Hand-over after the visit to a vineyard supplies distributor

The customer wants a one-hand tying tool for vines. It puts plastic tape round a shoot and its wire or cane, staples the loop and cuts the tape, while the other hand holds the shoot. Crews make up to 2,000 ties a day. The tools they have now are heavy, tire the hand and jam in dense rows.

- Volume: 60,000 a year. Factory cost aim: 11 euros, without consumables.
- Consumables are fixed. Tape is 11 mm wide and 0.10 to 0.25 mm thick, on rolls up to 76 mm across with a 22 mm core. Staples are 7 mm wide with 4 mm legs, in strips at 0.55 mm pitch. The tool carries a full roll and at least 150 staples.
- Plants: the open jaws must pass a 45 mm bundle, and the closed jaws must go round 40 mm.
- Size with the jaws open: it must fit a holster space of 390 x 190 x 30 mm. The 30 mm also lets it pass between shoots.
- Mass loaded: 650 g at most.
- Hand: no more than 95 mm to span when open. Stapling and cutting this tape takes about 80 N at the jaws, and the peak squeeze must stay under 100 N. A clumsy 150 N squeeze must do no damage.
- Reloading tape and staples in the row, without tools. The cutting edge wears and must be replaceable with a small screwdriver, with nothing to readjust.
- Environment: dew, sap, dust and sun. Crews wipe and oil their tools at the end of the day.

The designer's answer:

### What the hand and the plant ask for

The hard load is 80 N at the jaws for under 100 N of squeeze. The abuse load is 150 N on the handle. A 40 mm bundle inside closed jaws, with a strip of staples lying behind the outlet, leads to a jaw 139.5 mm long from the main pin to the staple. Opened by 24 degrees, it leaves 53 mm between the lowest point of the upper jaw and the nose.

### Why it isn't a plain pair of pliers

With one rigid handle, the middle of the hand sits about 70 mm behind the pivot, so the squeeze is 80 x 139.5 / 70 = 159 N. Getting under 100 N moves the hand's middle to 112 mm and the handle's end to about 155 mm. With 157 mm of nose in front and an 88 mm reel case behind, that makes 400 mm, and the holster allows 390.

So the lever turns on the arm, 54 mm from the main pin, and its two legs work on rollers in the frame, 77.5 mm from that pin. Squeezing pulls the rollers from 57.6 to 33.8 mm from the lever's pin. The straight front edge of each leg closes the jaw quickly. A shoulder then gives little arm travel for much lever travel, where the staple needs force. The hand lies over the main pin instead of behind it. Hooks on the legs meet the rollers and stop the opening. A lever turned open about 7 degrees too far would carry its hooks past the rollers, so an M3 set screw in its tab stops it on the arm's back.

### Where the reel goes

A reel under the nose would save about 190 mm of tape path, but it puts an 88 mm disc among the shoots that the nose must reach between. It hangs behind and below the hand instead, diagonally opposite the raised head. Laid with the frame leaning 24 degrees, the open tool takes 347 x 172 mm. A covered channel leads the tape forward under the frame, and a sprung leaf keeps it from sliding back.

### One squeeze to fetch, one to tie

The tape must cross the open mouth before the plant enters. If the jaw took new tape at the end of every stapling stroke, it would draw it across while the tied plant still stood in the mouth. So the catch in the head has a memory. A hard squeeze swings it open, and a lock plate drops in front of a sill in the arm and holds it there. On the next, light squeeze a stopper on the frame lifts the plate, and the catch snaps onto the tape end. Releasing the lever draws the tape across.

### A driver that stands still

A moving driver needs its own linkage and return. Here the driver is fixed to the frame, and the magazine rocks down 2 degrees under the clincher. At 139.3 mm that is 4.86 mm; less 0.43 mm of rest clearance, the staple is lifted 4.4 mm, more than its 4 mm legs. The driver is 0.4 mm C45, hardened, with slots to set it against the outlet's wall. The magazine takes 172 staples, 94.6 mm of strip.

### Steel for frame and arm

A 150 N squeeze gives an estimated 300 N at the jaw. The frame is weakest at the roller pin's holes, 63 mm behind the staple, where its section modulus is 66 mm³: 300 x 63 / 66 = 286 MPa. Plain DC01 may yield at half of that. Twice the thickness would put over 100 g on frame and arm, which the mass limit won't carry. Both are S355, 1.5 mm thick, with a yield of 355 MPa.

Stainless strip would suit the dew better, but it costs several times as much. With an 11 euro aim and crews who oil their tools, I choose nickel-plated carbon steel.

Frame, arm, lever and tail plate come from progressive dies, which 60,000 a year pays for. That asks for one thickness per piece and reliefs at the bends. The frame's pin holes are drilled in line after bending. The lever is C45, hardened because its narrow edges run on the rollers.

### Small steel pieces

Magazine, saddle, nose clip, guides, pusher and tape support are DC01 stampings, 0.5 to 2 mm thick. The clincher is sintered, since its leg grooves open along the pressing direction. The blade is flat 420 stainless, 0.5 mm thick, hardened and ground. Its open slots seat on two M2 screws, so a new blade comes to the same height. Pins are cold headed, and those through steel are held by E-clips. One roller design serves three places.

### Plastic where nothing pulls hard

In 0.8 mm steel, a reel case of about 14,000 mm² would weigh 88 g; in 1.8 mm PP it weighs about 23 g. Case, lid, channel, its cover and the head cover are PP mouldings with drafted walls, and snap hooks hold the lid and the channel's cover shut. The grip is TPE, moulded round the lever.

### Springs and bought parts

The main spring has 1.5 mm wire, 6 mm mean diameter and 25 coils: 80,000 x 1.5⁴ / (8 x 6³ x 25) = 9.4 N/mm. Stretched 7.8 mm open and 11.4 mm shut, it pulls 73 to 107 N. Screws, the channel's rivets, washers, E-clips, tape and staples are bought in standard sizes.

### Order of assembly

1. Weld the tail plate to the frame and plate them. Fit the driver loosely.
2. Rivet on the reel case, the channel and the leaf.
3. Drop in the magazine spring and the welded magazine, then the rest screw and the blade.
4. Build catch, lock plate, covers, tape support and clincher into the arm. Pin the arm to the frame.
5. Set the driver through the channel's holes.
6. Fit main spring, lever, rollers, stopper and the lever's set screw. Set the stopper to the lock plate and, with the jaws open, the screw to the arm's back.
7. Load staples and roll, fit the plastic covers with their hinge pins, and make trial ties.

### Check against the brief

- Holster space: met, 347 x 172 x 26 mm, over hooks and pin ends, in 390 x 190 x 30 mm.
- Mass: not shown yet. I estimate about 550 g; with roll and strip counted on top it is 609 g of the 650 g allowed, still without the second spring. The pieces' masses have to be added up and a loaded tool weighed.
- Jaws: met, 53 mm open for a bundle of 45 mm, and about 47 mm round the bundle when closed, for one of 40 mm.
- Consumables: met, with a case for the 76 mm roll, a tape guide of 11.6 x 0.8 mm and 172 staples.
- Hand span: met, 80 mm at the rear of the channel and 88 mm slantwise from the lever's tip, against 95 mm.
- Squeeze under 100 N: to be tested; I estimate a peak of about 90 N, without the lever's second spring asked for below.
- 150 N squeeze: to be tested. The frame reaches 286 MPa and the arm's neck an estimated 290, against 355. Beyond the stroke the lever's web lands on the arm and takes the rest.
- Reloading without tools: met, by thumb tabs on staple cover, lid and channel cover.
- Blade change: met, two screws and no setting; the tape passes in front of the screws and has to be drawn back first.
- 2,000 ties a day: to be tested. Lever, rollers, driver, clincher and blade are hardened for it.
- Cost: not costed, so the 11 euros aren't shown; pieces, tooling and assembly have to be priced before release. Plated carbon steel, strip stampings and shared rollers serve it.
- Dew, sap, dust and sun: not met for sap and dust, which can keep the jaws shut, as told below, nor yet for dew and sun. The nickel is thin and no outdoor grade, so a tool left wet will rust. The plating has to become an outdoor grade, and the PP a UV-stabilised one; neither is specified yet, and both are then to be tested.

Three more weak spots stay open. At the ends of their play, staple and clincher grooves can be 0.4 mm out of line; the legs should still curl, but less evenly. That play has to be worked out piece by piece, and tightened if ties made at its ends don't hold. Dry, dirty rollers can keep the jaws from reopening, because the main spring has only about 0.77 Nm (107 N x 7.2 mm) when shut. Oil comes only in the evening, so before release the lever must get a second spring, between it and the arm, that turns it open. The torque it needs against fouled rollers, its place and its anchors have still to be worked out, and the model doesn't have it yet. With it fitted, the jaws must reopen in trials with dry rollers fouled by sap and dust, and the squeeze must be measured, as the spring will use up some of the 10 N I expect to have left under the limit. At the very end of a full clinch the magazine's floor touches the roller pin and flexes. Its stress there, also under the 150 N squeeze, must be calculated, and the floor relieved over the pin if it is too high.

design.py (build123d, millimetres) builds the pieces and their assembly, and ends with product, the parts list, where each made piece names the folder of its shop programs. Its other words: bodies: what moves as one, the first standing still; joins: how the copies of a body hold; joints: a tree, each at 0 in the pose drawn; flexible: thin and springy; stops: copies that meet at the end of a range; followers: pushed along until they touch; springs: their two ends; cables: drawn only; order: each copy with the way it comes from, and how far; show: about six seconds of the product at work; stands: false if it is held, hung or bolted down; prop: only held or worked on; bends: pressed aside as the other moves; limbs: a latch, tab or flap that bends as part of its piece; yearly: how many are made in a year; spec: the ratings, loads, sizes and flows of such a product; turn: leaves its place by turning. Part 1 of 2:

FILE: design.py
"""Hand tape binder for vines: it draws tape across its jaws, staples the loop and cuts it off."""
from math import acos, atan2, cos, degrees, hypot, radians, sin, tan

from build123d import *


# Outlines are (x, z) or (x, z, corner radius) from the main pin; x runs to the rear.
TILT, HEIGHT = 24, 85.5  # lean of the frame, height of the main pin
OPEN, MAG_RISE, LEVER_RISE = 24, 3.4, 31  # arm and magazine on the frame, lever on the arm
T, R = 1.5, 1.2  # body sheet and its bend radius
PLAY = 0.15  # pins are so much thinner than their punched holes

# Consumables
TAPE_W = 11
ROLL_D, CORE_D = 76, 22
STAPLE_W, STAPLE_H, STAPLE_PITCH, STAPLE_T, STAPLES = 7, 4, 0.55, 0.4, 172  # 7 x 4 staples

# Frame
FRAME_W, FRAME_Z, FRAME_FRONT, FRAME_REAR = 18.3, -18.5, -139, 14  # its walls guide the arm, with 0.15 a side
FLOOR, WALL_TOP, CHEEK_TOP = FRAME_Z + T, -7.6, 4
FRAME_SIDE = [(FRAME_FRONT, FRAME_Z), (FRAME_REAR, FRAME_Z), (FRAME_REAR, CHEEK_TOP, 1.5), (-31, CHEEK_TOP, 2),
              (-31, WALL_TOP, 2), (FRAME_FRONT, WALL_TOP, 1)]
DIMPLE, DIMPLE_SIZE, DIMPLE_H = (-26, -4.5), (3.6, 5.4), 0.3
POST_X, POST_W, POST_TOP = -143.2, 11, -10.3  # rear face of the blade post
BLADE_SCREWS, BLADE_SCREW_Z, CLAMP_SIZE = (-2.6, 2.6), -13, (10.4, 5, 1.5)  # M2 into the blade's clamp
ANCHOR, ANCHOR_X = (5, 6.8), (1.5, 12.5)  # hole for the main spring's hook and its tab
REST_SCREW, EAR_R = (-126, -3), 4  # M3 in an ear of the far wall; the magazine rises until it meets it
ROLLER, ROLLER_D, ROLLER_L = (-76.5, -12.7), 7, 2
SCREW_Z, SCREW_X = -12.7, (-131.8, -121.2)
DRIVER_SCREWS, NUT_SIZE = (-134.5, -124.5), (16, 6, 3)  # M3 from below into the driver's nut plate
RIVET_X, RIVET_D = (-102, -20), 3
PIVOT_D, HEAD_PIN_D = 4, 3
CLIPS = {3: (2.3, 6, 0.6), 4: (3.2, 7, 0.6)}  # DIN 6799 by pin: groove, outside, thickness
END_PLAY = 0.25  # of the pins under their clips

# Tail plate
TAIL_Y, TAIL_EDGE, TAIL_FRONT, TAIL_REAR, TAIL_UNDER = -8.8, 6, -29.5, 90.5, FRAME_Z - T
TAIL_SIDE = [(TAIL_FRONT, FRAME_Z), (TAIL_FRONT, -26.5, 4), (50.3, -27, 3), (63.6, -63.5, 4), (71, -60.5, 3),
             (73.5, -40.5, 34), (TAIL_REAR, -29.5, 2), (TAIL_REAR, FRAME_Z)]
CASE_RIVETS, CASE_RIVET_HEAD = [(76.5, -31.3), (65.5, -54.5)], (7.6, 1.8)
WASHER, WASHER_SINK = (7, 3.2, 0.5), 0.4  # ISO 7089 M3 between each rivet and the plastic

# Driver, blade and stopper
DRIVER_T, DRIVER_TIP, DRIVER_LEAN, DRIVER_REAR = 0.4, (-139.52, -3.75), 2, -120
DRIVER_W, DRIVER_WAIST = 8.7, -8.8  # below its waist it fills the nose clip, and so centres the magazine
BLADE_T, BLADE_W, BLADE_TOP, BLADE_L, TEETH, TOOTH_H = 0.5, 12.4, -0.9, 14.5, 5, 1.3  # between tape support and staple
BLADE_BEVEL, BLADE_LAND = 20, 0.02  # along the stroke
STOP_T, STOP_R, STOP_X, STOP_CRANK, STOP_TOP = 1.5, 1.2, -157, 2, 7
STOP_SIDE = [(-116.5, -17, 4), (-116.5, -7, 4), (-139.6, -7), (-154, -3.2), (STOP_X, -3.2), (STOP_X, -12.4), (-154, -12.4), (-139.6, -17)]
STOP_FACE = [(-9, -12.4), (-7, -12.4, 1), (-5, -11, 1), (4.5, -9.5, 1), (4.5, -3.2, 1), (-1.6, -3.2, 1), (-1.6, STOP_TOP, 0.5),
             (-5, STOP_TOP, 0.5), (-5, -3.2, 1), (-9, -3.2)]  # (y, z), with the tongue that trips the lock plate

# Magazine, along its own floor
MAG_T, MAG_W, MAG_FLOOR, MAG_TOP, MAG_FRONT, MAG_REAR = 0.8, 9, -11.6, -7.4, -138.7, 18
STAPLE_X, KEEPER_L = -139.3, 3  # the keeper holds the second staple down
SADDLE_T, SADDLE_FRONT, HEEL_X, NOTCH = 1.2, -13, 15, (21.3, 26.5, -1)
SADDLE_Z = MAG_FLOOR - MAG_T - SADDLE_T
PIPS, PIP_D, PIP_H = (-8, 10), 2.5, 0.4  # half-shears that place the saddle for welding
SADDLE_SIDE = [(SADDLE_FRONT, SADDLE_Z), (HEEL_X, SADDLE_Z), (HEEL_X, -11.2, 1), (17.5, -8, 1), (17.5, -4.4, 1), (30, -4.4, 0.6),
               (30, -3.4, 0.6), (27.5, 0.3, 0.6), (NOTCH[1], 0.3, 0.5), (NOTCH[1], NOTCH[2]), (NOTCH[0], NOTCH[2]), (NOTCH[0], 3.6, 0.6),
               (-4, 3.6, 3), (-4, -7.2, 0.6), (SADDLE_FRONT, -7.2)]
COVER_T, COVER_W, COVER_FRONT, COVER_REAR = 0.6, 8.6, -135.1, 30.2
COVER_LEAD = 4, 1.6  # taper of its tip
ROD_D, ROD_Z = 1.6, (MAG_FLOOR + MAG_TOP) / 2
ROD_HEAD = 2.6, 1
PUSHER_T, PUSHER_L, PUSHER_RAMP = 0.5, 9, (0.7, 1.6)
PUSHER_X, PUSHER_END = STAPLE_X + STAPLES * STAPLE_PITCH, STAPLE_X + STAPLE_PITCH - 0.3  # full and empty
ROD_FRONT = PUSHER_END + PUSHER_L - PUSHER_T - ROD_HEAD[1]
LATCH_T, LATCH_W = 0.6, 6

# Nose of the magazine, square to the frame
OUTLET_X, NOSE_T, NOSE_TOP, NOSE_BOTTOM, NOSE_R = -139.8, 2, 1.7, -6.2, 1
STRAP_X = -135, -130  # both layers of tape rise between it and the clincher
NOSE_FRONT, NOSE_HOLE = -141, (-134.5, -2.3)
LEG_END = -137.5, -10.5  # of the nose clip's legs beside the driver
OUTLET_Z = -5, -2.85, 0.3  # foot of the outlet's front wall, and its bend
HOLDER_T, HOLDER_X, HOLDER_Z = 0.8, (-148.5, -138.2), (-5.7, 3.4)
GUIDE_T, GUIDE_GAP, GUIDE_W, GUIDE_Z, GUIDE_NOTCH = 0.5, 0.8, 11.6, (-5.5, 6.3), (5, 1.5)
TAPE_X = HOLDER_X[0] - GUIDE_T - GUIDE_GAP / 2

# Arm
ARM_W, BACK_END, BACK_SLOPE, BACK_L = 15, (-51.6, 31.2), 30.3, 98
SEAT = [(-44, 16, 2), (-32.3, 15.2, 0.8), (-31, 13.2, 1)]  # the lever's web lands here after the stroke
LEVER_AT, HEAD_PIN, CLINCH_X, CLINCH_PIN_Z, CLINCH_SCREW_Z = (-52.3, 13.5), (-118.4, 63), -139.5, 15.6, 9.3
HEAD_FRONT, HEAD_Z, JAW_Z = -167, 12.5, 5
SILL_X, SILL_Z = -138.2, (30, 35)  # the lock plate rides on it and drops in front of it
CLINCH_FACE, CLINCH_TOP, CLINCH_REAR = 2.4, 14.8, -136.4
CLINCH_STEP = -140.9, 6.3  # room for the blade
SUPPORT_T, SUPPORT_X, SUPPORT_TIP = 0.8, -145.2, -1.2  # both layers of tape pass between it and the blade
TONGUE_W, TONGUE_LEAD = 12.6, (0.6, 1.8)  # a close fit in the guide holder, and the taper that leads it in
JAW_FIT = 0.1  # support and clincher are screwed to the near wall, and each has this room on the far side

# Catch and lock plate. A hard squeeze swings the catch open, and the lock plate drops in front of the arm's sill and keeps it so.
CATCH_T, CATCH_R, CATCH_BACK, LOCK_Y = 1.2, 1.8, -149.3, -0.65  # both are of one sheet
PAD_Y, PAD_Z = ARM_W / 2 - T - 0.2, (20, 24)  # a lug and the studs' tips guide the catch between the arm's walls
SPACER = 5, HEAD_PIN_D, (ARM_W - CATCH_T) / 2 - T - 0.3
STUD_AT, STUD_PITCH, STUD_LEAN = (-154, 17), 26, 2
STUD_D, STUD_SHANK, STUD_HEAD = 2.5, 1.8, 4.4
STUD, SPRING_POST = (CATCH_T + 0.25, 0.8, PAD_Y - CATCH_T / 2), (3, 0.8, 3.8)  # length of the neck, of the head and over all
LOCK_LIFT, LOCK_DROP, JOGGLE = 2.9, 3.8, 1.5
POSTS, SPRING_Y = {"catch": (-146, 56), "lock": (-146.5, 46)}, {"catch": 3.1, "lock": -3.9}
FINGER_X, SOLE_Z, HEEL = SUPPORT_X + 0.5, 4.8, -149.9  # the level sole slides on the stopper until its heel drops off
CATCH_SIDE = [(-114.5, 67, 3.3), (-158.4, 58, 8), (-158.2, 34, 5), (-157, 15, 5), (-153.8, 10, 3), (-153.4, 5.6, 2.5), (FINGER_X, 1.9, 0.5),
              (FINGER_X, 4.5, 0.4), (FINGER_X - 0.65, 5), (FINGER_X - 0.65, 6.6, 0.5), (CATCH_BACK, 8.4, 1.5), (CATCH_BACK, 51.5, 3), (-115, 58.6, 3.3)]
LOCK_SIDE = [(-158.2, SOLE_Z, 0.6), (HEEL, SOLE_Z, 0.3), (HEEL + 0.5, SILL_Z[1], 1), (-135, SILL_Z[1], 0.3),
             (-135.5, 38.5, 1), (-143.5, 40, 2), (-143.5, 50, 2.5), (-159, 50, 3), (-157.4, 16, 5)]

# Head cover
HOOD_T, HOOD_W, HOOD_Z, HOOD_FRONT, HOOD_REAR, HOOD_R = 1.6, 22.2, 25, -173, -132.6, 12.5
HOOD_LEAN, HOOD_RISE = 17, 3  # of its sides and of its lower edge
HOOD_SEAM, HOOD_GAP = ARM_W / 2, 0.15  # its two halves meet at the arm's far face
HOOD_RIBS, RIB_L = [(-153, 33), (-146, 59)], 20
HOOD_SCREWS, HOOD_SEAT = [(-146, 69), (-138.5, 48.4)], 9.2  # ST2.2 from the far side
BOSS_D, BOSS_Y, PILOT_D = 4.6, -0.8, 1.8  # the halves' bosses meet inside the arm
HOOD_MOUTH = [(-135.9, 83), (-129.2, 47.2), (-120, 44)]

# Lever and grip, from the lever pin along the handle
LEVER_T, LEVER_R, LEVER_W, LEVER_TOP, WEB_X = 1.5, 2.3, 22, 4.8, (15.5, 108)
DISH_D, DISH_H, EYE_R = 8.6, 1.9, 7.5
TAB_X, TAB_TOP, TAB_NECK, TAB_W, TAB_HOLE_Z, TAB_COLLAR = 12, 38, 7, 19, 28.5, 1.2
TAB_SCREW = 10, 2.8  # length of the M3 set screw in the tab, and where its tip meets the arm's back
SKIN, GRIP_X, GRIP_KEYS = 1.1, 21.5, (80, 100)
HANDLE_Z, RELIEF_X, RELIEF_Z = -3.2, (52, 68), -1.8  # the steel's edge inside the grip, and room for the spring's anchor
GRIP_EDGE = [(GRIP_X, -10.4), (31, -5.2, 14), (37, -5.6, 5), (41.5, -4.6, 5), (46, -6, 5), (50.5, -5, 5), (55, -6.3, 5), (59, -5.7, 5),
             (63, -6.3, 12), (90, -2.7, 60), (109, -0.4, 3), (116, 2.5, 2)]

# Reel case
WALL, DRAFT = 1.8, 1
REEL, CASE_R, CASE_FRONT, CASE_KNEE, CASE_RIM = (111.2, -64.7), 44, 46.5, -30.5, 9
CASE_TOP, CASE_FOOT, LID_LIP = REEL[1] + CASE_R, REEL[1] - CASE_R, 2
DOME_R, DOME_H, DISC_D, DISC_T = 38.5, 2, 68, 1
ROLL_RIBS, ROLL_Y = (6, 1.1, 33), TAPE_W / 2 + 0.4  # count, thickness and outer radius; their crests in case and lid
EYE, EYE_D = (145.8, -30.9), 5
LID_AXIS, LID_HINGES = (CASE_RIM + WALL / 2, FRAME_Z + 1.1), (66, 104)
HINGE_FIT = -0.02, 0.25  # tight in the inner knuckle and free in the outer; the pin's knurl is drawn plain
HOOK_W, HOOK_L, HOOK_LEAD, HOOK_ROOM, SLIT = 10, 9, 1.2, 0.9, 1.2
KNUCKLE_R, KNUCKLE_L, HINGE_D, HINGE_GAP, HINGE_HEAD = 2.2, 6, 2, 0.3, (3.4, 0.8)

# Tape channel
CHANNEL_T, CHANNEL_W, CHANNEL_X, CHANNEL_Z, SEAM_Z = 1.5, 17.2, (-145, 46), -27.6, -25.5
BELLY_W, BELLY_T, BELLY_R = 13, 1.3, 3.4
BELLY = [(CHANNEL_X[0], -29.4), (-58, -30.2, 16), (-48, -39.3, 16), (-33, -41.3, 11), (-26, -33, 8), (-16, -34.8, 14), (-7, -30.3, 12),
         (7, -32.6, 30), (21, -30.6, 30), (CHANNEL_X[1], -30.6)]
FLAP_AXIS, FLAP_HINGES, SNAP_X, SNAP_L = (CHANNEL_W / 2 + KNUCKLE_R + 0.2, SEAM_Z), (-122, 24), -23, 8
ROOF, LIP_Z, RAIL_X = TAIL_UNDER - CHANNEL_T, -24.2, (-120, -34)
THUMB_X, THUMB_Y, THUMB_T = (-53, -31), -11.2, 1.7  # the cover's thumb tab
BARB, BARB_SLOPE, BARB_Z, BARB_END = 0.6, 20, SEAM_Z - 1, SEAM_Z - 2.5
OUTLET = [(CASE_RIM, SEAM_Z - 0.6), (-TAPE_W / 2 - 0.5, SEAM_Z - 0.3), (-TAPE_W / 2 - 0.5, SEAM_Z + 1.5),
          (CASE_RIM, SEAM_Z + 1.8)]  # from case to channel
LEAF_T, LEAF_W, LEAF_TIP = 0.1, 9, -120
ANVIL_X, ANVIL_SIZE, ANVIL_PITCH = LEAF_TIP + 1, (7, 1), 4  # two ribs that pick up the leaf's tip as the cover shuts

FROM_BASE = Align.CENTER, Align.CENTER, Align.MIN


def turned(points, angle, origin=(0, 0)):
    """The points turned anticlockwise and moved to the origin."""
    c, s = cos(radians(angle)), sin(radians(angle))
    return [(origin[0] + x * c - z * s, origin[1] + x * s + z * c, *r) for x, z, *r in points]


def mirrored(points):
    return points + [(-x, *rest) for x, *rest in reversed(points)]


def outline(points, mode=Mode.ADD):
    """Sketches a polygon; a third number rounds that corner."""
    with BuildSketch() as shape:
        Polygon(*[p[:2] for p in points], align=None)
        for x, z, radius in (p for p in points if len(p) == 3):
            fillet(shape.vertices().sort_by_distance((x, z, 0))[0], radius)
    add(shape.sketch, mode=mode)


def span(x, z, mode=Mode.ADD):
    """Sketches a rectangle between two pairs of limits."""
    outline([(x[0], z[0]), (x[1], z[0]), (x[1], z[1]), (x[0], z[1])], mode)


def bent(points, t, radius):
    """Sketches the section of a bent sheet from its middle line and inside radius."""
    with BuildSketch() as shape:
        with BuildLine():
            FilletPolyline(*points, radius=radius + t / 2)
        trace(line_width=t)
    add(shape.sketch)


def channel(width, web, edge, t, radius):
    """Sketches a U by its outside width and the heights of its web's outer face and of its edges."""
    middle = web + (t / 2 if edge > web else -t / 2)
    bent(mirrored([((width - t) / 2, edge), ((width - t) / 2, middle)]), t, radius)


def side(y):
    """The sketch plane at y; it extrudes toward the near side."""
    return Plane.XZ.offset(-y)


def bore(centres, d):
    """Holes across the piece."""
    with BuildSketch(Plane.XZ) as holes:
        with Locations(*centres):
            Circle(d / 2)
    extrude(holes.sketch, 20, both=True, mode=Mode.SUBTRACT)


def emboss(face, size, height, t):
    """Raises a round or oval top with 45 degree flanks from the sheet's face, and hollows it from behind."""
    for depth, mode in ((0, Mode.ADD), (t, Mode.SUBTRACT)):
        with BuildSketch(face.offset(-depth)) as root:
            if size[0] == size[1]:
                Circle(size[0] / 2 + height)
            else:
                SlotOverall(size[1] + 2 * height, size[0] + 2 * height, rotation=90)
        extrude(root.sketch, height, taper=45, mode=mode)


def collar(face, thread, height, t):
    """A drawn and tapped collar."""
    with Locations(face.offset((height - t) / 2)):
        Cylinder((thread + t) / 2, height + t)
        Cylinder(thread / 2, height + t, mode=Mode.SUBTRACT)


def upset(d, start, way, staked, high=0.4):
    """Sketches half of a rivet's tail, as set or before."""
    span((0, 0.75 * d if staked else d / 2), (start, start + way * d * high * (1 if staked else 1.5 ** 2)))


def back(along, depth, *radius):
    """A point by its distance along the arm's back and below it."""
    return turned([(-along, -depth, *radius)], -BACK_SLOPE, BACK_END)[0]


def slot_point(along):
    """A point on the line of the lock plate's slot."""
    return turned([(0, along)], STUD_LEAN, STUD_AT)[0]


def make_frame(drilled=True):
    inside = FRAME_W / 2 - T
    with BuildPart() as frame:
        with BuildSketch(Plane.YZ.offset(FRAME_FRONT)):
            channel(FRAME_W, FRAME_Z, CHEEK_TOP, T, R)
        extrude(amount=FRAME_REAR - FRAME_FRONT)
        with BuildSketch(Plane.XZ):
            outline(FRAME_SIDE)
        extrude(amount=FRAME_W, both=True, mode=Mode.INTERSECT)
        with BuildSketch(side(FRAME_W / 2)):  # ear
            SlotCenterPoint((REST_SCREW[0], WALL_TOP), REST_SCREW, 2 * EAR_R)
            span((FRAME_FRONT, 0), (FRAME_Z, WALL_TOP), Mode.SUBTRACT)
        extrude(amount=T)
        with BuildSketch(Plane.XZ):  # blade post
            bent([(FRAME_FRONT, FLOOR - T / 2), (POST_X - T / 2, FLOOR - T / 2), (POST_X - T / 2, POST_TOP)], T, R)
        extrude(amount=POST_W / 2, both=True)
        with Locations(Plane.YZ.offset(POST_X - T / 2)), Locations(*[(y, BLADE_SCREW_Z) for y in BLADE_SCREWS]):
            Cylinder(1.1, T, mode=Mode.SUBTRACT)
        with BuildSketch(Plane.YZ.offset(ANCHOR_X[0])):  # spring anchor
            bent([(inside + T / 2, CHEEK_TOP), (inside + T / 2, ANCHOR[1]), (-3.5, ANCHOR[1])], T, R)
        extrude(amount=ANCHOR_X[1] - ANCHOR_X[0])
        with Locations((ANCHOR[0], 0, ANCHOR[1])):
            Cylinder(1, T, mode=Mode.SUBTRACT)
        with Locations(*[(x, 0, FLOOR - T / 2) for x in RIVET_X + DRIVER_SCREWS]):
            Cylinder(RIVET_D / 2 + 0.05, T, mode=Mode.SUBTRACT)
        for way in (1, -1):  # pockets that keep oil on the arm
            emboss(Plane((DIMPLE[0], way * FRAME_W / 2, DIMPLE[1]), (1, 0, 0), (0, way, 0)), DIMPLE_SIZE, DIMPLE_H, T)
        if drilled:
            bore([(0, 0), ROLLER], PIVOT_D)
            for y, screws in ((-inside - T / 2, [(x, SCREW_Z) for x in SCREW_X]), (inside + T / 2, [REST_SCREW])):
                with Locations(side(y)), Locations(*screws):
                    Cylinder(1.5, T, mode=Mode.SUBTRACT)
    return frame.part


def tapped_plate(size, screws, thread):
    with BuildPart() as plate:
        with BuildSketch():
            RectangleRounded(*size[:2], 1.5)
            if thread:
                with GridLocations(screws[1] - screws[0], 1, 2, 1):
                    Circle(thread / 2, mode=Mode.SUBTRACT)
        extrude(amount=size[2])
    return plate.part


def make_nut_plate():
    return tapped_plate(NUT_SIZE, DRIVER_SCREWS, 3)


def make_blade_clamp():
    return tapped_plate(CLAMP_SIZE, BLADE_SCREWS, 2)


def make_tail_plate():
    with BuildPart() as tail:
        with BuildSketch(Plane.YZ.offset(TAIL_FRONT)):
            bent([(TAIL_EDGE, FRAME_Z - T / 2), (TAIL_Y - T / 2, FRAME_Z - T / 2), (TAIL_Y - T / 2, REEL[1])], T, R)
        extrude(amount=TAIL_REAR - TAIL_FRONT)
        with BuildSketch(Plane.XZ):
            outline(TAIL_SIDE)
        extrude(amount=FRAME_W, both=True, mode=Mode.INTERSECT)
        bore(CASE_RIVETS, RIVET_D + 0.1)
        with Locations((RIVET_X[1], 0, FRAME_Z - T / 2)):
            Cylinder(RIVET_D / 2 + 0.15, T, mode=Mode.SUBTRACT)
    return tail.part


def make_driver():
    foot, tip = FLOOR + DRIVER_T / 2, DRIVER_TIP[1]
    knee = DRIVER_TIP[0] + (tip - foot) * tan(radians(DRIVER_LEAN))
    with BuildPart() as driver:
        with BuildSketch(Plane.XZ):
            bent([DRIVER_TIP, (knee, foot), (DRIVER_REAR, foot)], DRIVER_T, 0.6)
        extrude(amount=DRIVER_W / 2, both=True)
        with BuildSketch(Plane.YZ):  # as wide as the staple above, with a lead-in at its corners
            outline(mirrored([(DRIVER_W / 2, FLOOR), (DRIVER_W / 2, DRIVER_WAIST), (STAPLE_W / 2, DRIVER_WAIST + 0.8, 0.5),
                              (STAPLE_W / 2, tip - 0.6), (STAPLE_W / 2 - 0.3, tip + 0.3)]))
        extrude(amount=-200, mode=Mode.INTERSECT)
        with BuildSketch(Plane.XY.offset(FLOOR)):  # the slots set its tip against the outlet's front wall
            with Locations(*[(x, 0) for x in DRIVER_SCREWS]):
                SlotOverall(4, 3.1)
        extrude(amount=DRIVER_T, mode=Mode.SUBTRACT)
    return driver.part


def teeth():
    return [(BLADE_W / 2 - k * BLADE_W / TEETH / 2, -TOOTH_H * (1 - k % 2)) for k in range(2 * TEETH + 1)]


def make_blade(ground=True):
    """A flat blade with its tips on the x axis. It is pushed down until its open slots seat on the screws."""
    rise = BLADE_T - BLADE_LAND
    with BuildPart() as blade:
        with BuildSketch():
            outline(teeth() + [(-BLADE_W / 2, -BLADE_L, 1), (BLADE_W / 2, -BLADE_L, 1)])
            for y in BLADE_SCREWS:
                SlotCenterPoint((y, -BLADE_L), (y, BLADE_SCREW_Z - BLADE_TOP - 0.1), 2.2, mode=Mode.SUBTRACT)
        extrude(amount=BLADE_T)
        if ground:
            with BuildSketch(Plane.XY.offset(BLADE_LAND)):  # a ribbed wheel bevels both flanks of every tooth
                outline(teeth() + [(-BLADE_W / 2, 5), (BLADE_W / 2, 5)])
            extrude(amount=2 * rise / sin(radians(BLADE_BEVEL)), dir=(0, -cos(radians(BLADE_BEVEL)), sin(radians(BLADE_BEVEL))), mode=Mode.SUBTRACT)
    return blade.part

def make_stopper():
    root = -(FRAME_W + STOP_T) / 2
    crank = SCREW_X[0] - 5.3
    with BuildPart() as stopper:
        with BuildSketch(Plane.XY):
            bent([(STOP_SIDE[0][0], root), (crank, root), (crank - STOP_CRANK, root - STOP_CRANK),
                  (STOP_X + STOP_T / 2, root - STOP_CRANK), (STOP_X + STOP_T / 2, STOP_FACE[0][0])], STOP_T, STOP_R)
        extrude(amount=20, both=True)
        with BuildSketch(Plane.XZ):
            outline(STOP_SIDE)
            with Locations((sum(SCREW_X) / 2, SCREW_Z)):  # the slot sets the stopper to the lock plate, and its close fit keeps the height
                SlotCenterToCenter(SCREW_X[1] - SCREW_X[0] + 2, 3.1, mode=Mode.SUBTRACT)
        extrude(amount=FRAME_W, both=True, mode=Mode.INTERSECT)
        with BuildSketch(Plane.YZ.offset(STOP_X)):
            outline(STOP_FACE)
        extrude(amount=STOP_T)
    return stopper.part


def make_magazine():
    wall, square = (MAG_W - MAG_T) / 2, (0, -MAG_RISE, 0)
    with BuildPart() as magazine:
        with BuildSketch(Plane.YZ.offset(MAG_FRONT)):
            channel(MAG_W, MAG_FLOOR - MAG_T, MAG_TOP, MAG_T, MAG_T / 2)
        extrude(amount=MAG_REAR - MAG_FRONT)
        with BuildSketch(side(MAG_W / 2)):  # relief beside the keeper
            span((MAG_FRONT, MAG_FRONT + KEEPER_L + 1), (MAG_TOP - MAG_T / 2, 0))
        extrude(amount=MAG_T, mode=Mode.SUBTRACT)
        with BuildSketch(Plane.YZ.offset(MAG_FRONT)):
            bent([(wall, ROD_Z), (wall, MAG_TOP + MAG_T / 2), (MAG_T / 2 - wall + 0.1, MAG_TOP + MAG_T / 2)], MAG_T, MAG_T / 2)
        extrude(amount=KEEPER_L)
        with BuildSketch(Plane.XY.rotated(square).offset(OUTLET_Z[1])):  # the near wall turns across the nose, and leaves a slot for the driver
            bent([(OUTLET_X + 2, -wall), (OUTLET_X - MAG_T / 2, -wall), (OUTLET_X - MAG_T / 2, wall - MAG_T)], MAG_T, MAG_T / 2)
            span((OUTLET_X + 0.05, OUTLET_X + 2), (wall - MAG_T / 2, wall + MAG_T / 2))
        extrude(amount=OUTLET_Z[2] - OUTLET_Z[1])
        with BuildSketch(Plane.YZ.rotated(square).offset(OUTLET_X)):  # its free end is welded to the nose clip
            span((MAG_T - wall, MAG_W / 2), (OUTLET_Z[0], NOSE_TOP))
        extrude(amount=-MAG_T)
        for level, mode in ((MAG_FLOOR - MAG_T, Mode.ADD), (MAG_FLOOR, Mode.SUBTRACT)):
            with Locations(*[(x, 0, level - PIP_H / 2) for x in PIPS]):
                Cylinder(PIP_D / 2, PIP_H, mode=mode)
    return magazine.part


def make_saddle():
    wall, roof = (MAG_W + SADDLE_T) / 2, MAG_TOP + COVER_T + 0.3 + SADDLE_T / 2
    with BuildPart() as saddle:
        with BuildSketch(Plane.YZ.offset(SADDLE_FRONT)):
            channel(MAG_W + 2 * SADDLE_T, SADDLE_Z, CHEEK_TOP, SADDLE_T, SADDLE_T / 2)
        extrude(amount=COVER_REAR - SADDLE_FRONT)
        with BuildSketch(Plane.XZ):
            outline(SADDLE_SIDE)
        extrude(amount=MAG_W, both=True, mode=Mode.INTERSECT)
        with BuildSketch(Plane.YZ.offset(SADDLE_FRONT)):  # holds the staple cover down
            bent([(wall, MAG_TOP), (wall, roof), (-1, roof)], SADDLE_T, SADDLE_T / 2)
        extrude(amount=6)
        bore([(0, 0)], PIVOT_D)
        with Locations(*[(x, 0, SADDLE_Z + SADDLE_T / 2) for x in PIPS]):
            Cylinder(PIP_D / 2 + 0.025, SADDLE_T, mode=Mode.SUBTRACT)
    return saddle.part


def make_nose_clip():
    width, toe = MAG_W + 2 * NOSE_T, REST_SCREW[1] - 1.5
    with BuildPart() as clip:
        with BuildSketch(Plane.YZ.offset(STRAP_X[0])):  # strap over the staple cover
            channel(width, NOSE_TOP + NOSE_R + NOSE_T, NOSE_BOTTOM, NOSE_T, NOSE_R)
        extrude(amount=STRAP_X[1] - STRAP_X[0])
        with BuildSketch(side(-MAG_W / 2), side(width / 2)):  # the walls reach forward to carry the guide holder, and down beside the driver
            outline([(STRAP_X[0], NOSE_TOP), (NOSE_FRONT, NOSE_TOP, 1), (NOSE_FRONT, LEG_END[1], 1), (*LEG_END, 1), (LEG_END[0], NOSE_BOTTOM, 1),
                     (STRAP_X[0], NOSE_BOTTOM)])
        extrude(amount=NOSE_T)
        with BuildSketch(side(width / 2)):  # toe under the rest screw
            outline([(STRAP_X[1], toe), (STRAP_X[1], NOSE_BOTTOM), (STRAP_X[1] - 3, NOSE_BOTTOM), (STRAP_X[1] - 1, toe - 3.2, 1),
                     (REST_SCREW[0] + 3, toe - 3.2, 1), (REST_SCREW[0] + 3, toe, 1)])
        extrude(amount=NOSE_T)
        bore([NOSE_HOLE], 3.5)  # for the pins of the welding jig
    return clip.part


def make_guide_holder():
    wall = MAG_W / 2 + NOSE_T + HOLDER_T / 2
    front = HOLDER_X[0] + HOLDER_T / 2
    with BuildPart() as holder:
        with BuildSketch(Plane.XY.offset(HOLDER_Z[0])):
            bent([(HOLDER_X[1], -wall), (front, -wall), (front, wall), (HOLDER_X[1], wall)], HOLDER_T, HOLDER_T / 2)
        extrude(amount=HOLDER_Z[1] - HOLDER_Z[0])
        guide_notch()
        bore([(-145, 1.4), (-145, -2.6)], 1.6)
    return holder.part


def guide_notch():
    """Room for the catch's finger."""
    with BuildSketch(Plane.YZ.offset(TAPE_X)) as notch:
        outline(mirrored([(GUIDE_NOTCH[0] / 2, 10), (GUIDE_NOTCH[0] / 2, GUIDE_NOTCH[1], 1)]))
    extrude(notch.sketch, 3, both=True, mode=Mode.SUBTRACT)


def make_tape_guide():
    with BuildPart() as guide:
        with BuildSketch(Plane.XY.offset(GUIDE_Z[0])):
            with Locations((TAPE_X, 0)):
                SlotOverall(GUIDE_W + 2 * GUIDE_T, GUIDE_GAP + 2 * GUIDE_T, rotation=90)
                SlotOverall(GUIDE_W, GUIDE_GAP, rotation=90, mode=Mode.SUBTRACT)
            span((TAPE_X - 2, TAPE_X), (-GUIDE_NOTCH[0] / 2 - 0.5, GUIDE_NOTCH[0] / 2 + 0.5), Mode.SUBTRACT)
        extrude(amount=GUIDE_Z[1] - GUIDE_Z[0])
        guide_notch()
    return guide.part


def make_staple_cover():
    level, rear = MAG_TOP + COVER_T / 2, COVER_REAR - COVER_T / 2
    with BuildPart() as cover:
        with BuildSketch(Plane.XZ):
            bent([(COVER_FRONT, level), (rear, level), (rear, ROD_Z - 3.2)], COVER_T, COVER_T)
        extrude(amount=COVER_W / 2, both=True)
        chamfer(cover.edges().filter_by(Axis.Z).group_by(Axis.X)[0], COVER_LEAD[1], COVER_LEAD[0], reference=cover.faces().sort_by(Axis.X)[0])
        with Locations(Plane.YZ.offset(rear) * Pos(0, ROD_Z)):
            Cylinder(ROD_D / 2 + 0.05, COVER_T, mode=Mode.SUBTRACT)
    return cover.part


def make_latch():
    root, level = MAG_TOP + COVER_T + LATCH_T / 2, NOTCH[2] + LATCH_T / 2
    with BuildPart() as latch:
        with BuildSketch(Plane.XZ):
            with BuildLine():
                FilletPolyline((-4, root), (4, root), (19, level), (30, level), radius=5)
                JernArc((30, level), (1, 0), 15.5, 58)
                PolarLine(turned([(0, -15.5)], 58, (30, level + 15.5))[0], 4.5, 58)
            trace(line_width=LATCH_T)
        extrude(amount=LATCH_W / 2, both=True)
        with BuildSketch(Plane.XY.offset(NOTCH[2])):  # ears that drop into the saddle's notches
            with Locations((NOTCH[1] - 2, 0)):
                RectangleRounded(4, MAG_W + 2 * SADDLE_T, 0.5)
        extrude(amount=LATCH_T)
    return latch.part


def make_rod(staked=True):
    length = COVER_REAR - ROD_FRONT
    with BuildPart() as rod:
        with BuildSketch(Plane.XZ):
            span((0, ROD_HEAD[0] / 2), (0, ROD_HEAD[1]))
            span((0, ROD_D / 2), (0, length))
            upset(ROD_D, length, 1, staked)
        revolve(axis=Axis.Z)
    return rod.part


def make_pusher():
    wall, rear, half = (STAPLE_W - PUSHER_T) / 2, PUSHER_L - PUSHER_T / 2, STAPLE_H / 2 - 0.1
    with BuildPart() as pusher:
        with BuildSketch():
            bent([(0, -wall), (rear, -wall), (rear, wall), (0, wall)], PUSHER_T, PUSHER_T)
        extrude(amount=half, both=True)
        with BuildSketch(Plane.XZ):  # in an empty magazine the driver pushes it back by this ramp
            outline([(0, -half), (PUSHER_RAMP[0], -half), (0, PUSHER_RAMP[1] - half)])
        extrude(amount=STAPLE_W, both=True, mode=Mode.SUBTRACT)
        with Locations(Plane.YZ.offset(rear)):
            Cylinder(ROD_D / 2 + 0.1, PUSHER_T, mode=Mode.SUBTRACT)
    return pusher.part


def make_staples(count):
    with BuildPart() as staples:
        with BuildSketch(Plane.YZ):
            channel(STAPLE_W, 0, STAPLE_H, STAPLE_T, 0.1)
        extrude(amount=count * STAPLE_PITCH)
    return staples.part


def make_arm():
    wall, front, deep = (ARM_W - T) / 2, HEAD_FRONT + T + R, T + R
    jaw = SUPPORT_X + SUPPORT_T / 2, CLINCH_X + 4.2
    with BuildPart() as arm:
        with BuildSketch(side(-ARM_W / 2 + T), side(ARM_W / 2)):  # the neck's corner is filled and widely rounded for strength
            outline([back(0, deep), back(-0.8, 4.4, 1), (-45, 20.5, 3), *SEAT, (-25.5, 13.2, 4), (-12, 5.7, 5), (4.1, 3.5, 4), (4.1, -5, 4),
                     (-29.5, -10.8, 5), (-50, -10.8, 4), (-93.5, 45.3, 35), (jaw[1], 70.2, 22.4), (jaw[1], JAW_Z, 1), (jaw[0], JAW_Z, 1),
                     (jaw[0], HEAD_Z, 0.6), (front, HEAD_Z), (front, 44, 10), (-155.5, 70, 12), back(BACK_L, deep)])
        extrude(amount=T)
        with BuildSketch(Plane(Vector(BACK_END[0], 0, BACK_END[1]), (0, -1, 0), (-cos(radians(BACK_SLOPE)), 0, sin(radians(BACK_SLOPE))))):
            channel(ARM_W, 0, -deep - 0.5, T, R)
        extrude(amount=BACK_L)
        with BuildSketch(side(-ARM_W / 2 + T)):  # relief round the sill
            outline([(jaw[1] + 2, SILL_Z[0] - 1.5), (SILL_X - R - 0.6, SILL_Z[0] - 1.5, 0.6), (SILL_X - R - 0.6, SILL_Z[1] + 1.5, 0.6), (jaw[1] + 2, SILL_Z[1] + 1.5)])
        extrude(amount=T, mode=Mode.SUBTRACT)
        with BuildSketch(Plane.XY.offset(SILL_Z[0])):
            bent([(SILL_X - R - 1.5, -wall), (SILL_X + T / 2, -wall), (SILL_X + T / 2, LOCK_Y)], T, R)
        extrude(amount=SILL_Z[1] - SILL_Z[0])
        with BuildSketch(Plane.XY.offset(HEAD_Z)):  # front of the head
            bent([(front + 1, -wall), (HEAD_FRONT + T / 2, -wall), (HEAD_FRONT + T / 2, ARM_W / 2)], T, R)
        extrude(amount=HOOD_Z + 4 - HEAD_Z)
        bore([(0, 0), LEVER_AT], PIVOT_D)
        bore([HEAD_PIN, (CLINCH_X, CLINCH_PIN_Z)], HEAD_PIN_D)
        bore([(CLINCH_X, CLINCH_SCREW_Z)], 3.2)
        bore(HOOD_SCREWS, BOSS_D + 0.4)
    return arm.part


def make_clincher(drilled=True):
    front, half = SUPPORT_X + SUPPORT_T, ARM_W / 2 - T - SUPPORT_T
    with BuildPart() as clincher:
        with BuildSketch(Plane.XY.offset(CLINCH_FACE)):
            outline([(front, -half, 0.6), (CLINCH_REAR, -half, 0.6), (CLINCH_REAR, half - 2 * JAW_FIT, 0.6), (front, half - 2 * JAW_FIT, 0.6)])
        extrude(amount=CLINCH_TOP - CLINCH_FACE)
        bore([(CLINCH_X, CLINCH_PIN_Z)], HEAD_PIN_D - PLAY)  # seat on the pin, which takes the stapling force
        with BuildSketch(Plane.YZ.offset(CLINCH_X)):  # two grooves curl the legs inward
            with Locations((-2.25, CLINCH_FACE - 2.5), (2.25, CLINCH_FACE - 2.5)):
                Circle(3.3)
        extrude(amount=0.8, both=True, mode=Mode.SUBTRACT)
        with BuildSketch(Plane.YZ.offset(CLINCH_X)):  # the catch spring's loop passes under the pin
            span((SPRING_Y["catch"] - 0.8, ARM_W), (CLINCH_TOP - 1.6, CLINCH_TOP))
        extrude(amount=10, both=True, mode=Mode.SUBTRACT)
        with BuildSketch(Plane.XZ):
            outline([(front, CLINCH_FACE), (CLINCH_STEP[0], CLINCH_FACE), (*CLINCH_STEP, 0.5), (front, CLINCH_STEP[1])])
        extrude(amount=ARM_W, both=True, mode=Mode.SUBTRACT)
        if drilled:
            bore([(CLINCH_X, CLINCH_SCREW_Z)], 3)
    return clincher.part


def make_tape_support():
    wall, front = ARM_W / 2 - T - SUPPORT_T / 2, SUPPORT_X + SUPPORT_T / 2
    flat = wall - JAW_FIT - SUPPORT_T
    with BuildPart() as support:
        with BuildSketch(Plane.XY.offset(JAW_Z + 0.5)):
            bent([(CLINCH_REAR, -wall), (front, -wall), (front, wall - JAW_FIT), (CLINCH_REAR, wall - JAW_FIT)], SUPPORT_T, SUPPORT_T / 2)
        extrude(amount=2 * (CLINCH_SCREW_Z - JAW_Z - 0.5))
        with BuildSketch(Plane.YZ.offset(SUPPORT_X)):  # tongue that centres the head in the guide holder and pulls the tape taut over the blade
            outline(mirrored([(flat, JAW_Z + 1), (flat, JAW_Z - 0.6, 0.5), (TONGUE_W / 2, 3, 1), (TONGUE_W / 2, SUPPORT_TIP + TONGUE_LEAD[1], 1),
                              (TONGUE_W / 2 - TONGUE_LEAD[0], SUPPORT_TIP, 1)]))
        extrude(amount=SUPPORT_T)
        with BuildSketch(Plane.YZ.offset(SUPPORT_X)):  # the catch kinks the tape into this window
            with Locations((0, 3.15)):
                RectangleRounded(3, 4.1, 0.8)
        extrude(amount=SUPPORT_T, mode=Mode.SUBTRACT)
        bore([(CLINCH_X, CLINCH_SCREW_Z)], 3.2)
    return support.part


def make_catch():
    lug = CATCH_BACK + CATCH_R + CATCH_T / 2 + 0.5
    with BuildPart() as catch:
        with BuildSketch(Plane.XZ):
            outline(CATCH_SIDE)
        extrude(amount=CATCH_T / 2, both=True)
        with BuildSketch(Plane.XY.offset(PAD_Z[0])):
            bent([(CATCH_BACK, 0), (lug, 0), (lug, PAD_Y)], CATCH_T, CATCH_R)
        extrude(amount=PAD_Z[1] - PAD_Z[0])
        bore([HEAD_PIN], HEAD_PIN_D)
        bore([slot_point(0), slot_point(STUD_PITCH), POSTS["catch"]], STUD_SHANK + 0.1)
    return catch.part


def make_lock_plate():
    y = LOCK_Y - CATCH_T / 2
    with BuildPart() as lock:
        with BuildSketch(Plane.YZ):  # the foot is joggled, so that the stopper misses the catch
            bent([(y, 60), (y, 10.9), (y - JOGGLE, 8.3), (y - JOGGLE, 0)], CATCH_T, CATCH_R)
        extrude(amount=-200)
        with BuildSketch(Plane.XZ):
            outline(LOCK_SIDE)
            with Locations(*[slot_point(s + (LOCK_DROP - LOCK_LIFT) / 2) for s in (0, STUD_PITCH)]):
                SlotOverall(LOCK_DROP + LOCK_LIFT + STUD_D, STUD_D + PLAY, rotation=90 + STUD_LEAN, mode=Mode.SUBTRACT)
        extrude(amount=ARM_W, both=True, mode=Mode.INTERSECT)
        bore([POSTS["lock"]], STUD_SHANK + 0.1)
    return lock.part


def make_stud(neck, high, length, staked=True):
    """A shouldered rivet: the lock plate's studs, whose tips take a spring's loop, and the springs' posts."""
    with BuildPart() as stud:
        with BuildSketch(Plane.XZ):
            span((0, STUD_HEAD / 2), (neck, neck + high))
            span((0, STUD_D / 2), (0, length))
            span((0, STUD_SHANK / 2), (-CATCH_T, 0))
            upset(STUD_SHANK, -CATCH_T, -1, staked)
        revolve(axis=Axis.Z)
    return stud.part


def hood_body(way, inset):
    """The outside of the head cover's near (-1) or far (1) half, or with an inset the room in it."""
    def up(x):
        return Axis((x, HOOD_Z, 0), (sin(radians(HOOD_LEAN)), cos(radians(HOOD_LEAN)), 0))

    front, rear = up(HOOD_FRONT + inset / cos(radians(HOOD_LEAN))), up(HOOD_REAR - inset / cos(radians(HOOD_LEAN)))
    top = Axis((*back(0, inset - HOOD_T - 0.4), 0), (cos(radians(BACK_SLOPE)), -sin(radians(BACK_SLOPE)), 0))
    below = Axis((0, HOOD_Z - 5, 0), (1, 0, 0))
    corners = [tuple(a.intersect(b))[:2] for a, b in ((below, front), (front, top), (top, rear), (rear, below))]
    with BuildPart() as body:
        with BuildSketch(side(HOOD_SEAM)):
            outline([corners[0], (*corners[1], HOOD_R - inset), (*corners[2], 3), corners[3]])
        extrude(amount=HOOD_SEAM - way * (HOOD_W / 2 - inset))
        draft(body.faces().sort_by(Axis.Y)[1:-1], side(HOOD_SEAM), -way * DRAFT)
        fillet(body.faces().sort_by(Axis((0, 0, 0), (0, way, 0)))[-1].edges(), 2.2 - inset)
    return body.part


def hood_shell(way):
    wall = way * (HOOD_W / 2 - HOOD_T)
    with BuildPart() as shell:
        add(hood_body(way, 0) - hood_body(way, HOOD_T))
        with BuildSketch(side(HOOD_SEAM)):  # the head stands out below, and the arm behind
            outline(turned([(-5, 0), (60, 0), (60, -15), (-5, -15)], HOOD_RISE, (HOOD_FRONT, HOOD_Z)))
            outline(HOOD_MOUTH + [(-100, 44), (-100, 83)])
        extrude(amount=-way * HOOD_W, taper=-DRAFT / 2, mode=Mode.SUBTRACT)
        with BuildSketch(side(way * (ARM_W / 2 + HOOD_GAP))):  # ribs that bear on the arm
            with Locations(*HOOD_RIBS):
                Rectangle(RIB_L, 0.9)
        extrude(amount=way * (ARM_W / 2 + HOOD_GAP) - wall, taper=-DRAFT)
        with Locations(*[Plane((x, BOSS_Y, z), z_dir=(0, way, 0)) for x, z in HOOD_SCREWS]):
            Cone(BOSS_D / 2, BOSS_D / 2 + 0.1, abs(wall - BOSS_Y), align=FROM_BASE)
    return shell.part


def make_head_cover():
    with BuildPart() as hood:
        add(hood_shell(-1))
        with Locations(*[Plane((x, BOSS_Y, z), z_dir=(0, -1, 0)) for x, z in HOOD_SCREWS]):
            Cone(PILOT_D / 2, PILOT_D / 2 - 0.08, BOSS_Y + HOOD_W / 2 - HOOD_T, align=FROM_BASE, mode=Mode.SUBTRACT)
    return hood.part


def make_cover_back():
    with BuildPart() as hood:
        add(hood_shell(1))
        with BuildSketch(side(HOOD_W / 2 - HOOD_T)):  # the screws' seats
            with Locations(*HOOD_SCREWS):
                Circle(3.8)
        extrude(amount=HOOD_W / 2 - HOOD_T - ARM_W / 2 - HOOD_GAP, taper=DRAFT)
        for way, radius, depth in ((1, 2.3, 2), (-1, 1.2, HOOD_SEAT - BOSS_Y)):
            with Locations(*[Plane((x, HOOD_SEAT, z), z_dir=(0, way, 0)) for x, z in HOOD_SCREWS]):
                Cone(radius, radius + 0.1, depth, align=FROM_BASE, mode=Mode.SUBTRACT)
    return hood.part


def leg():
    """A leg of the lever, upright as it stands when open: straight cam, shoulder and hook."""
    x, z = turned([ROLLER], OPEN, (-LEVER_AT[0], -LEVER_AT[1]))[0]
    r, seat = ROLLER_D / 2, ROLLER_D / 2 + 0.1
    return [(-3.4, -9.5, 8), (-3, -34.5, r), (x + r, -37, 1.5), (x + seat, z - r, seat), (x - 1.75, z - r, seat), (x - 6.2, z + 1.8, 0.8),
            (x - 9.3, z + 0.4, 0.8), (x - 5.6, z - 7.4, 7), (x + 5.6, z - 7.4, 7), (2.8, -42.7, 30), (11.5, -20, 60)]

def make_lever():
    bend, web = LEVER_TOP - LEVER_T - LEVER_R, LEVER_TOP - LEVER_T / 2
    ear, flat = (TAB_W - LEVER_T) / 2, TAB_W / 2 - LEVER_T - LEVER_R
    with BuildPart() as lever:
        with BuildSketch(side(-LEVER_W / 2 + LEVER_T), side(LEVER_W / 2)):
            relief = [(WEB_X[0], bend), (WEB_X[0], bend - 1.3, 1.2), (WEB_X[0] - 2.5, bend - 1.3, 1.2), (WEB_X[0] - 2.5, 5.2, 0.8)]  # bend relief
            handle = [(GRIP_X, -9.2, 3), (26, HANDLE_Z, 6), (RELIEF_X[0] - 12, HANDLE_Z, 20), (RELIEF_X[0] - 2, RELIEF_Z + SKIN, 20),
                      (WEB_X[1] - 11, RELIEF_Z + SKIN, 20), (WEB_X[1], 0.2, 0.5), (WEB_X[1], bend)]  # inside the grip
            outline(relief + [(1.4, EYE_R - 0.15), (-EYE_R + 0.1, -1)] + turned(leg(), -LEVER_RISE) + handle)
            Circle(EYE_R)
        extrude(amount=LEVER_T)
        with BuildSketch(Plane.YZ.offset(WEB_X[0])):
            channel(LEVER_W, LEVER_TOP, bend - 0.3, LEVER_T, LEVER_R)
        extrude(amount=WEB_X[1] - WEB_X[0])
        with BuildSketch(Plane.XZ):  # tab with a thread for the set screw that limits the opening
            bent([(WEB_X[0], web), (TAB_X, web), (TAB_X, TAB_TOP)], LEVER_T, LEVER_R)
        extrude(amount=TAB_NECK / 2, both=True)
        with BuildSketch(Plane.YZ.offset(TAB_X)):
            outline(mirrored([(TAB_NECK / 2, 19), (flat, 30), (flat, TAB_TOP)]))
        extrude(amount=LEVER_T / 2, both=True)
        with BuildSketch(Plane.XY.offset(TAB_TOP)):  # its ears
            bent([(TAB_X - 5, -ear), (TAB_X, -ear), (TAB_X, ear), (TAB_X - 5, ear)], LEVER_T, LEVER_R)
        extrude(amount=-5.5)
        fillet(lever.edges().filter_by(Axis.Y).filter_by_position(Axis.X, TAB_X - 5.1, TAB_X - 4.9).filter_by_position(Axis.Z, 30, 40), 1.9)
        collar(Plane((TAB_X - LEVER_T / 2, 0, TAB_HOLE_Z), z_dir=(-1, 0, 0)), 3, TAB_COLLAR, LEVER_T)
        for way in (1, -1):  # dishes that bear on the arm
            emboss(Plane((0, way * (LEVER_W / 2 - LEVER_T), 0), z_dir=(0, -way, 0)), (DISH_D, DISH_D), DISH_H, LEVER_T)
        bore([(0, 0)], PIVOT_D)
        with Locations(*[(x, 0, web) for x in GRIP_KEYS]):  # the grip flows through these holes
            Cylinder(2, LEVER_T, mode=Mode.SUBTRACT)
    return lever.part


def make_grip():
    top, tip = LEVER_TOP + SKIN, GRIP_EDGE[-1][0]
    with BuildPart() as grip:
        with BuildSketch(Plane.YZ.offset(GRIP_X)):
            channel(LEVER_W + 2 * SKIN, top, -12, LEVER_T + 2 * SKIN, LEVER_R - SKIN)
        extrude(amount=tip - GRIP_X)
        with BuildSketch(Plane.XZ):
            outline(GRIP_EDGE + [(tip - 1, top, 1.2), (GRIP_X, top)])
        extrude(amount=LEVER_W, both=True, mode=Mode.INTERSECT)
        with BuildSketch(Plane.XZ):  # it wraps the steel's edges; below them only a lip goes on, outside the frame, its anchor and the main pin
            outline([(GRIP_X, -12), (tip, -12), (tip, RELIEF_Z), (RELIEF_X[0] - 2, RELIEF_Z), (RELIEF_X[0] - 12, HANDLE_Z - SKIN), (GRIP_X, HANDLE_Z - SKIN)])
        extrude(amount=LEVER_W / 2 - 0.3, both=True, mode=Mode.SUBTRACT)
        with BuildSketch(Plane.XZ):  # room for the main spring
            span((GRIP_X, RELIEF_X[1]), (0, LEVER_TOP - LEVER_T))
        extrude(amount=3, both=True, mode=Mode.SUBTRACT)
        add(make_lever(), mode=Mode.SUBTRACT)
    return grip.part


def case_outline(grow=0):
    """Sketches the reel case: round, flat on top, with a slope up to the channel."""
    dx, dz = CASE_FRONT - REEL[0], CASE_KNEE - REEL[1]
    touch = turned([(CASE_R, 0)], degrees(atan2(dz, dx) + acos(CASE_R / hypot(dx, dz))), REEL)[0]
    with BuildSketch() as shape:
        outline([(REEL[0], CASE_TOP), (CASE_FRONT, CASE_TOP, 4), (CASE_FRONT, CASE_KNEE, 10), touch, REEL])
        with Locations(REEL):
            Circle(CASE_R)
        if grow:
            offset(amount=grow)
    add(shape.sketch)


def knuckles(axis, root, hinges, outer):
    """Hinge knuckles on an axis (y, z), each on a bracket to the root; the outer pair turns on the pins."""
    for x, way in zip(hinges, (-1, 1) if outer else (1, -1)):
        plane = Plane.YZ.offset(x + way * HINGE_GAP / 2)
        with BuildSketch(plane) as knuckle:
            with Locations(axis):
                Circle(KNUCKLE_R)
            outline(root)
            with Locations(axis):
                Circle((HINGE_D + HINGE_FIT[outer]) / 2, mode=Mode.SUBTRACT)
        extrude(knuckle.sketch, way * KNUCKLE_L)


def case_body(inset):
    """The reel case's outside, or with an inset the room in it."""
    with BuildPart() as body:
        with BuildSketch(side(CASE_RIM)):
            case_outline(-inset)
        extrude(amount=CASE_RIM - TAIL_Y - inset)
        draft(body.faces().sort_by(Axis.Y)[1:-1], side(CASE_RIM), DRAFT)
        fillet(body.faces().sort_by(Axis.Y)[0].edges(), 3 - inset)
    return body.part


def roll_ribs(inner):
    """Sketches the ribs that guide the roll, from this radius outward."""
    count, thick, outer = ROLL_RIBS
    with Locations(REEL), PolarLocations((inner + outer) / 2, count):
        Rectangle(outer - inner, thick)


def make_case():
    dome, low = TAIL_Y - DOME_H, CASE_FOOT + 0.2
    hub = Plane((REEL[0], 0, REEL[1]), (1, 0, 0), (0, 0, 1))
    with BuildPart() as case:
        add(case_body(0) - case_body(WALL))
        for inset, mode in ((0, Mode.ADD), (WALL, Mode.SUBTRACT)):  # dome
            with BuildSketch(hub):
                outline([(0, TAIL_Y + inset), (DOME_R - inset / 3, TAIL_Y + inset), (DISC_D / 2 + 1 - inset / 3, dome + inset, 2), (0, dome + inset)])
            revolve(axis=Axis(hub.origin, (0, 1, 0)), mode=mode)
        for inset, mode in ((0, Mode.ADD), (WALL, Mode.SUBTRACT)):  # hub for the roll's core
            with BuildSketch(hub):
                outline([(0, dome), (CORE_D / 2 - 0.2 - inset, dome), (CORE_D / 2 - 0.5 - inset, CASE_RIM - 0.5 - inset, 2.5 - inset), (0, CASE_RIM - 0.5 - inset)])
            revolve(axis=Axis(hub.origin, (0, 1, 0)), mode=mode)
        with BuildSketch(side(dome + WALL)):  # ribs that keep the roll in line with the channel
            roll_ribs(CORE_D / 2 - 1)
        extrude(amount=dome + WALL + ROLL_Y, taper=DRAFT)
        with BuildSketch(side(CASE_RIM)):  # hanging eye
            SlotCenterPoint([(a + b) / 2 for a, b in zip(EYE, REEL)], EYE, EYE_D + 5)
            with Locations(EYE):
                Circle(EYE_D / 2, mode=Mode.SUBTRACT)
            with Locations(REEL):
                Circle(CASE_R - 1, mode=Mode.SUBTRACT)
        extrude(amount=WALL)
        with BuildSketch(Plane.YZ.offset(CASE_FRONT)):  # tape outlet
            outline(OUTLET)
        extrude(amount=3, mode=Mode.SUBTRACT)
        with BuildSketch(Plane.YZ.offset(REEL[0])):  # hook for the lid
            outline([(CASE_RIM, low), (CASE_RIM + WALL + 0.05, low), (CASE_RIM + WALL + 0.05, low - 0.9), (CASE_RIM + WALL + 0.6, low - 0.9),
                     (CASE_RIM + WALL + 2.6, low + 0.5), (CASE_RIM + WALL + 2.6, low + 1.4), (CASE_RIM, low + 1.5)])
        extrude(amount=HOOK_W / 2, both=True)
        with BuildSketch(Plane.XY.offset(low - 1)):  # its sides lead the lid's slot onto it
            for way in (1, -1):
                x, y = REEL[0] + way * HOOK_W / 2, CASE_RIM + WALL + 2.6
                outline([(x, y - 2), (x, y), (x - way * HOOK_LEAD, y)][::way])
        extrude(amount=3, mode=Mode.SUBTRACT)
        with BuildSketch(side(CASE_RIM - HOOK_L)):  # slits that let the hook spring
            with Locations((REEL[0], low)), GridLocations(HOOK_W + SLIT, 1, 2, 1):
                Rectangle(SLIT, 7)
        extrude(amount=-HOOK_L, mode=Mode.SUBTRACT, taper=-DRAFT / 2)
        y, z = LID_AXIS
        knuckles(LID_AXIS, [(y, z), (y - KNUCKLE_R, z), (CASE_RIM - 3.6, CASE_TOP - 1), (CASE_RIM, CASE_TOP - 1)], LID_HINGES, False)
        bore(CASE_RIVETS, RIVET_D + 0.1)
        with BuildSketch(side(TAIL_Y + WALL - WASHER_SINK)):
            with Locations(*CASE_RIVETS):
                Circle(WASHER[0] / 2 + 0.1)
        extrude(amount=-1, mode=Mode.SUBTRACT)
    return case.part


def make_lid():
    z = LID_AXIS[1]
    with BuildPart() as lid:
        with BuildSketch(side(CASE_RIM + WALL)):
            case_outline(LID_LIP)
            outline(turned(mirrored([(16, -CASE_R + 4), (14, -CASE_R - 4.6, 2), (5, -CASE_R - 6.2, 25)]), 2, REEL))  # thumb tab
            span((REEL[0] - HOOK_W / 2 - HOOK_ROOM, REEL[0] + HOOK_W / 2 + HOOK_ROOM), (CASE_FOOT + 0.1, CASE_FOOT + 3.7), Mode.SUBTRACT)
            span((CASE_FRONT, 200), (CASE_TOP, -200), Mode.INTERSECT)  # no lip along the hinge and the channel
            span(LID_HINGES, (CASE_TOP - 1.4, CASE_TOP), Mode.SUBTRACT)
        extrude(amount=WALL)
        with BuildSketch(side(CASE_RIM)):  # ribs that bear on the roll down to its core
            roll_ribs(CORE_D / 2 + 0.5)
        extrude(amount=CASE_RIM - ROLL_Y, taper=DRAFT)
        knuckles(LID_AXIS, [(CASE_RIM, z), (CASE_RIM, CASE_TOP - 2), (CASE_RIM + WALL, CASE_TOP - 2), (CASE_RIM + WALL, z)], LID_HINGES, True)
    return lid.part


def make_disc():
    with BuildPart() as disc:
        with BuildSketch(Plane.XZ):
            plug = CORE_D / 2 - 0.2 - WALL  # ultrasonic shear joint in the hub, drawn as welded
            outline([(0, DISC_T), (DISC_D / 2, DISC_T, 0.4), (DISC_D / 2, 0), (plug, 0), (plug - 0.08, -5, 0.3), (plug - 0.8, -5), (plug - 0.9, 0), (0, 0)])
        revolve(axis=Axis.Z)
    return disc.part


def make_case_rivet(staked=True):
    radius, high, grip = CASE_RIVET_HEAD[0] / 2, CASE_RIVET_HEAD[1], T + WALL - WASHER_SINK + WASHER[2]
    with BuildPart() as rivet:
        with BuildSketch(Plane.XZ):
            with BuildLine():
                Polyline((0, high), (0, 0), (radius, 0), (radius, 0.3))
                TangentArc((0, high), (radius, 0.3), tangent=(1, 0))
            make_face()
            span((0, RIVET_D / 2), (-grip, 0))
            upset(RIVET_D, -grip, -1, staked, 0.3)
        revolve(axis=Axis.Z)
    return rivet.part
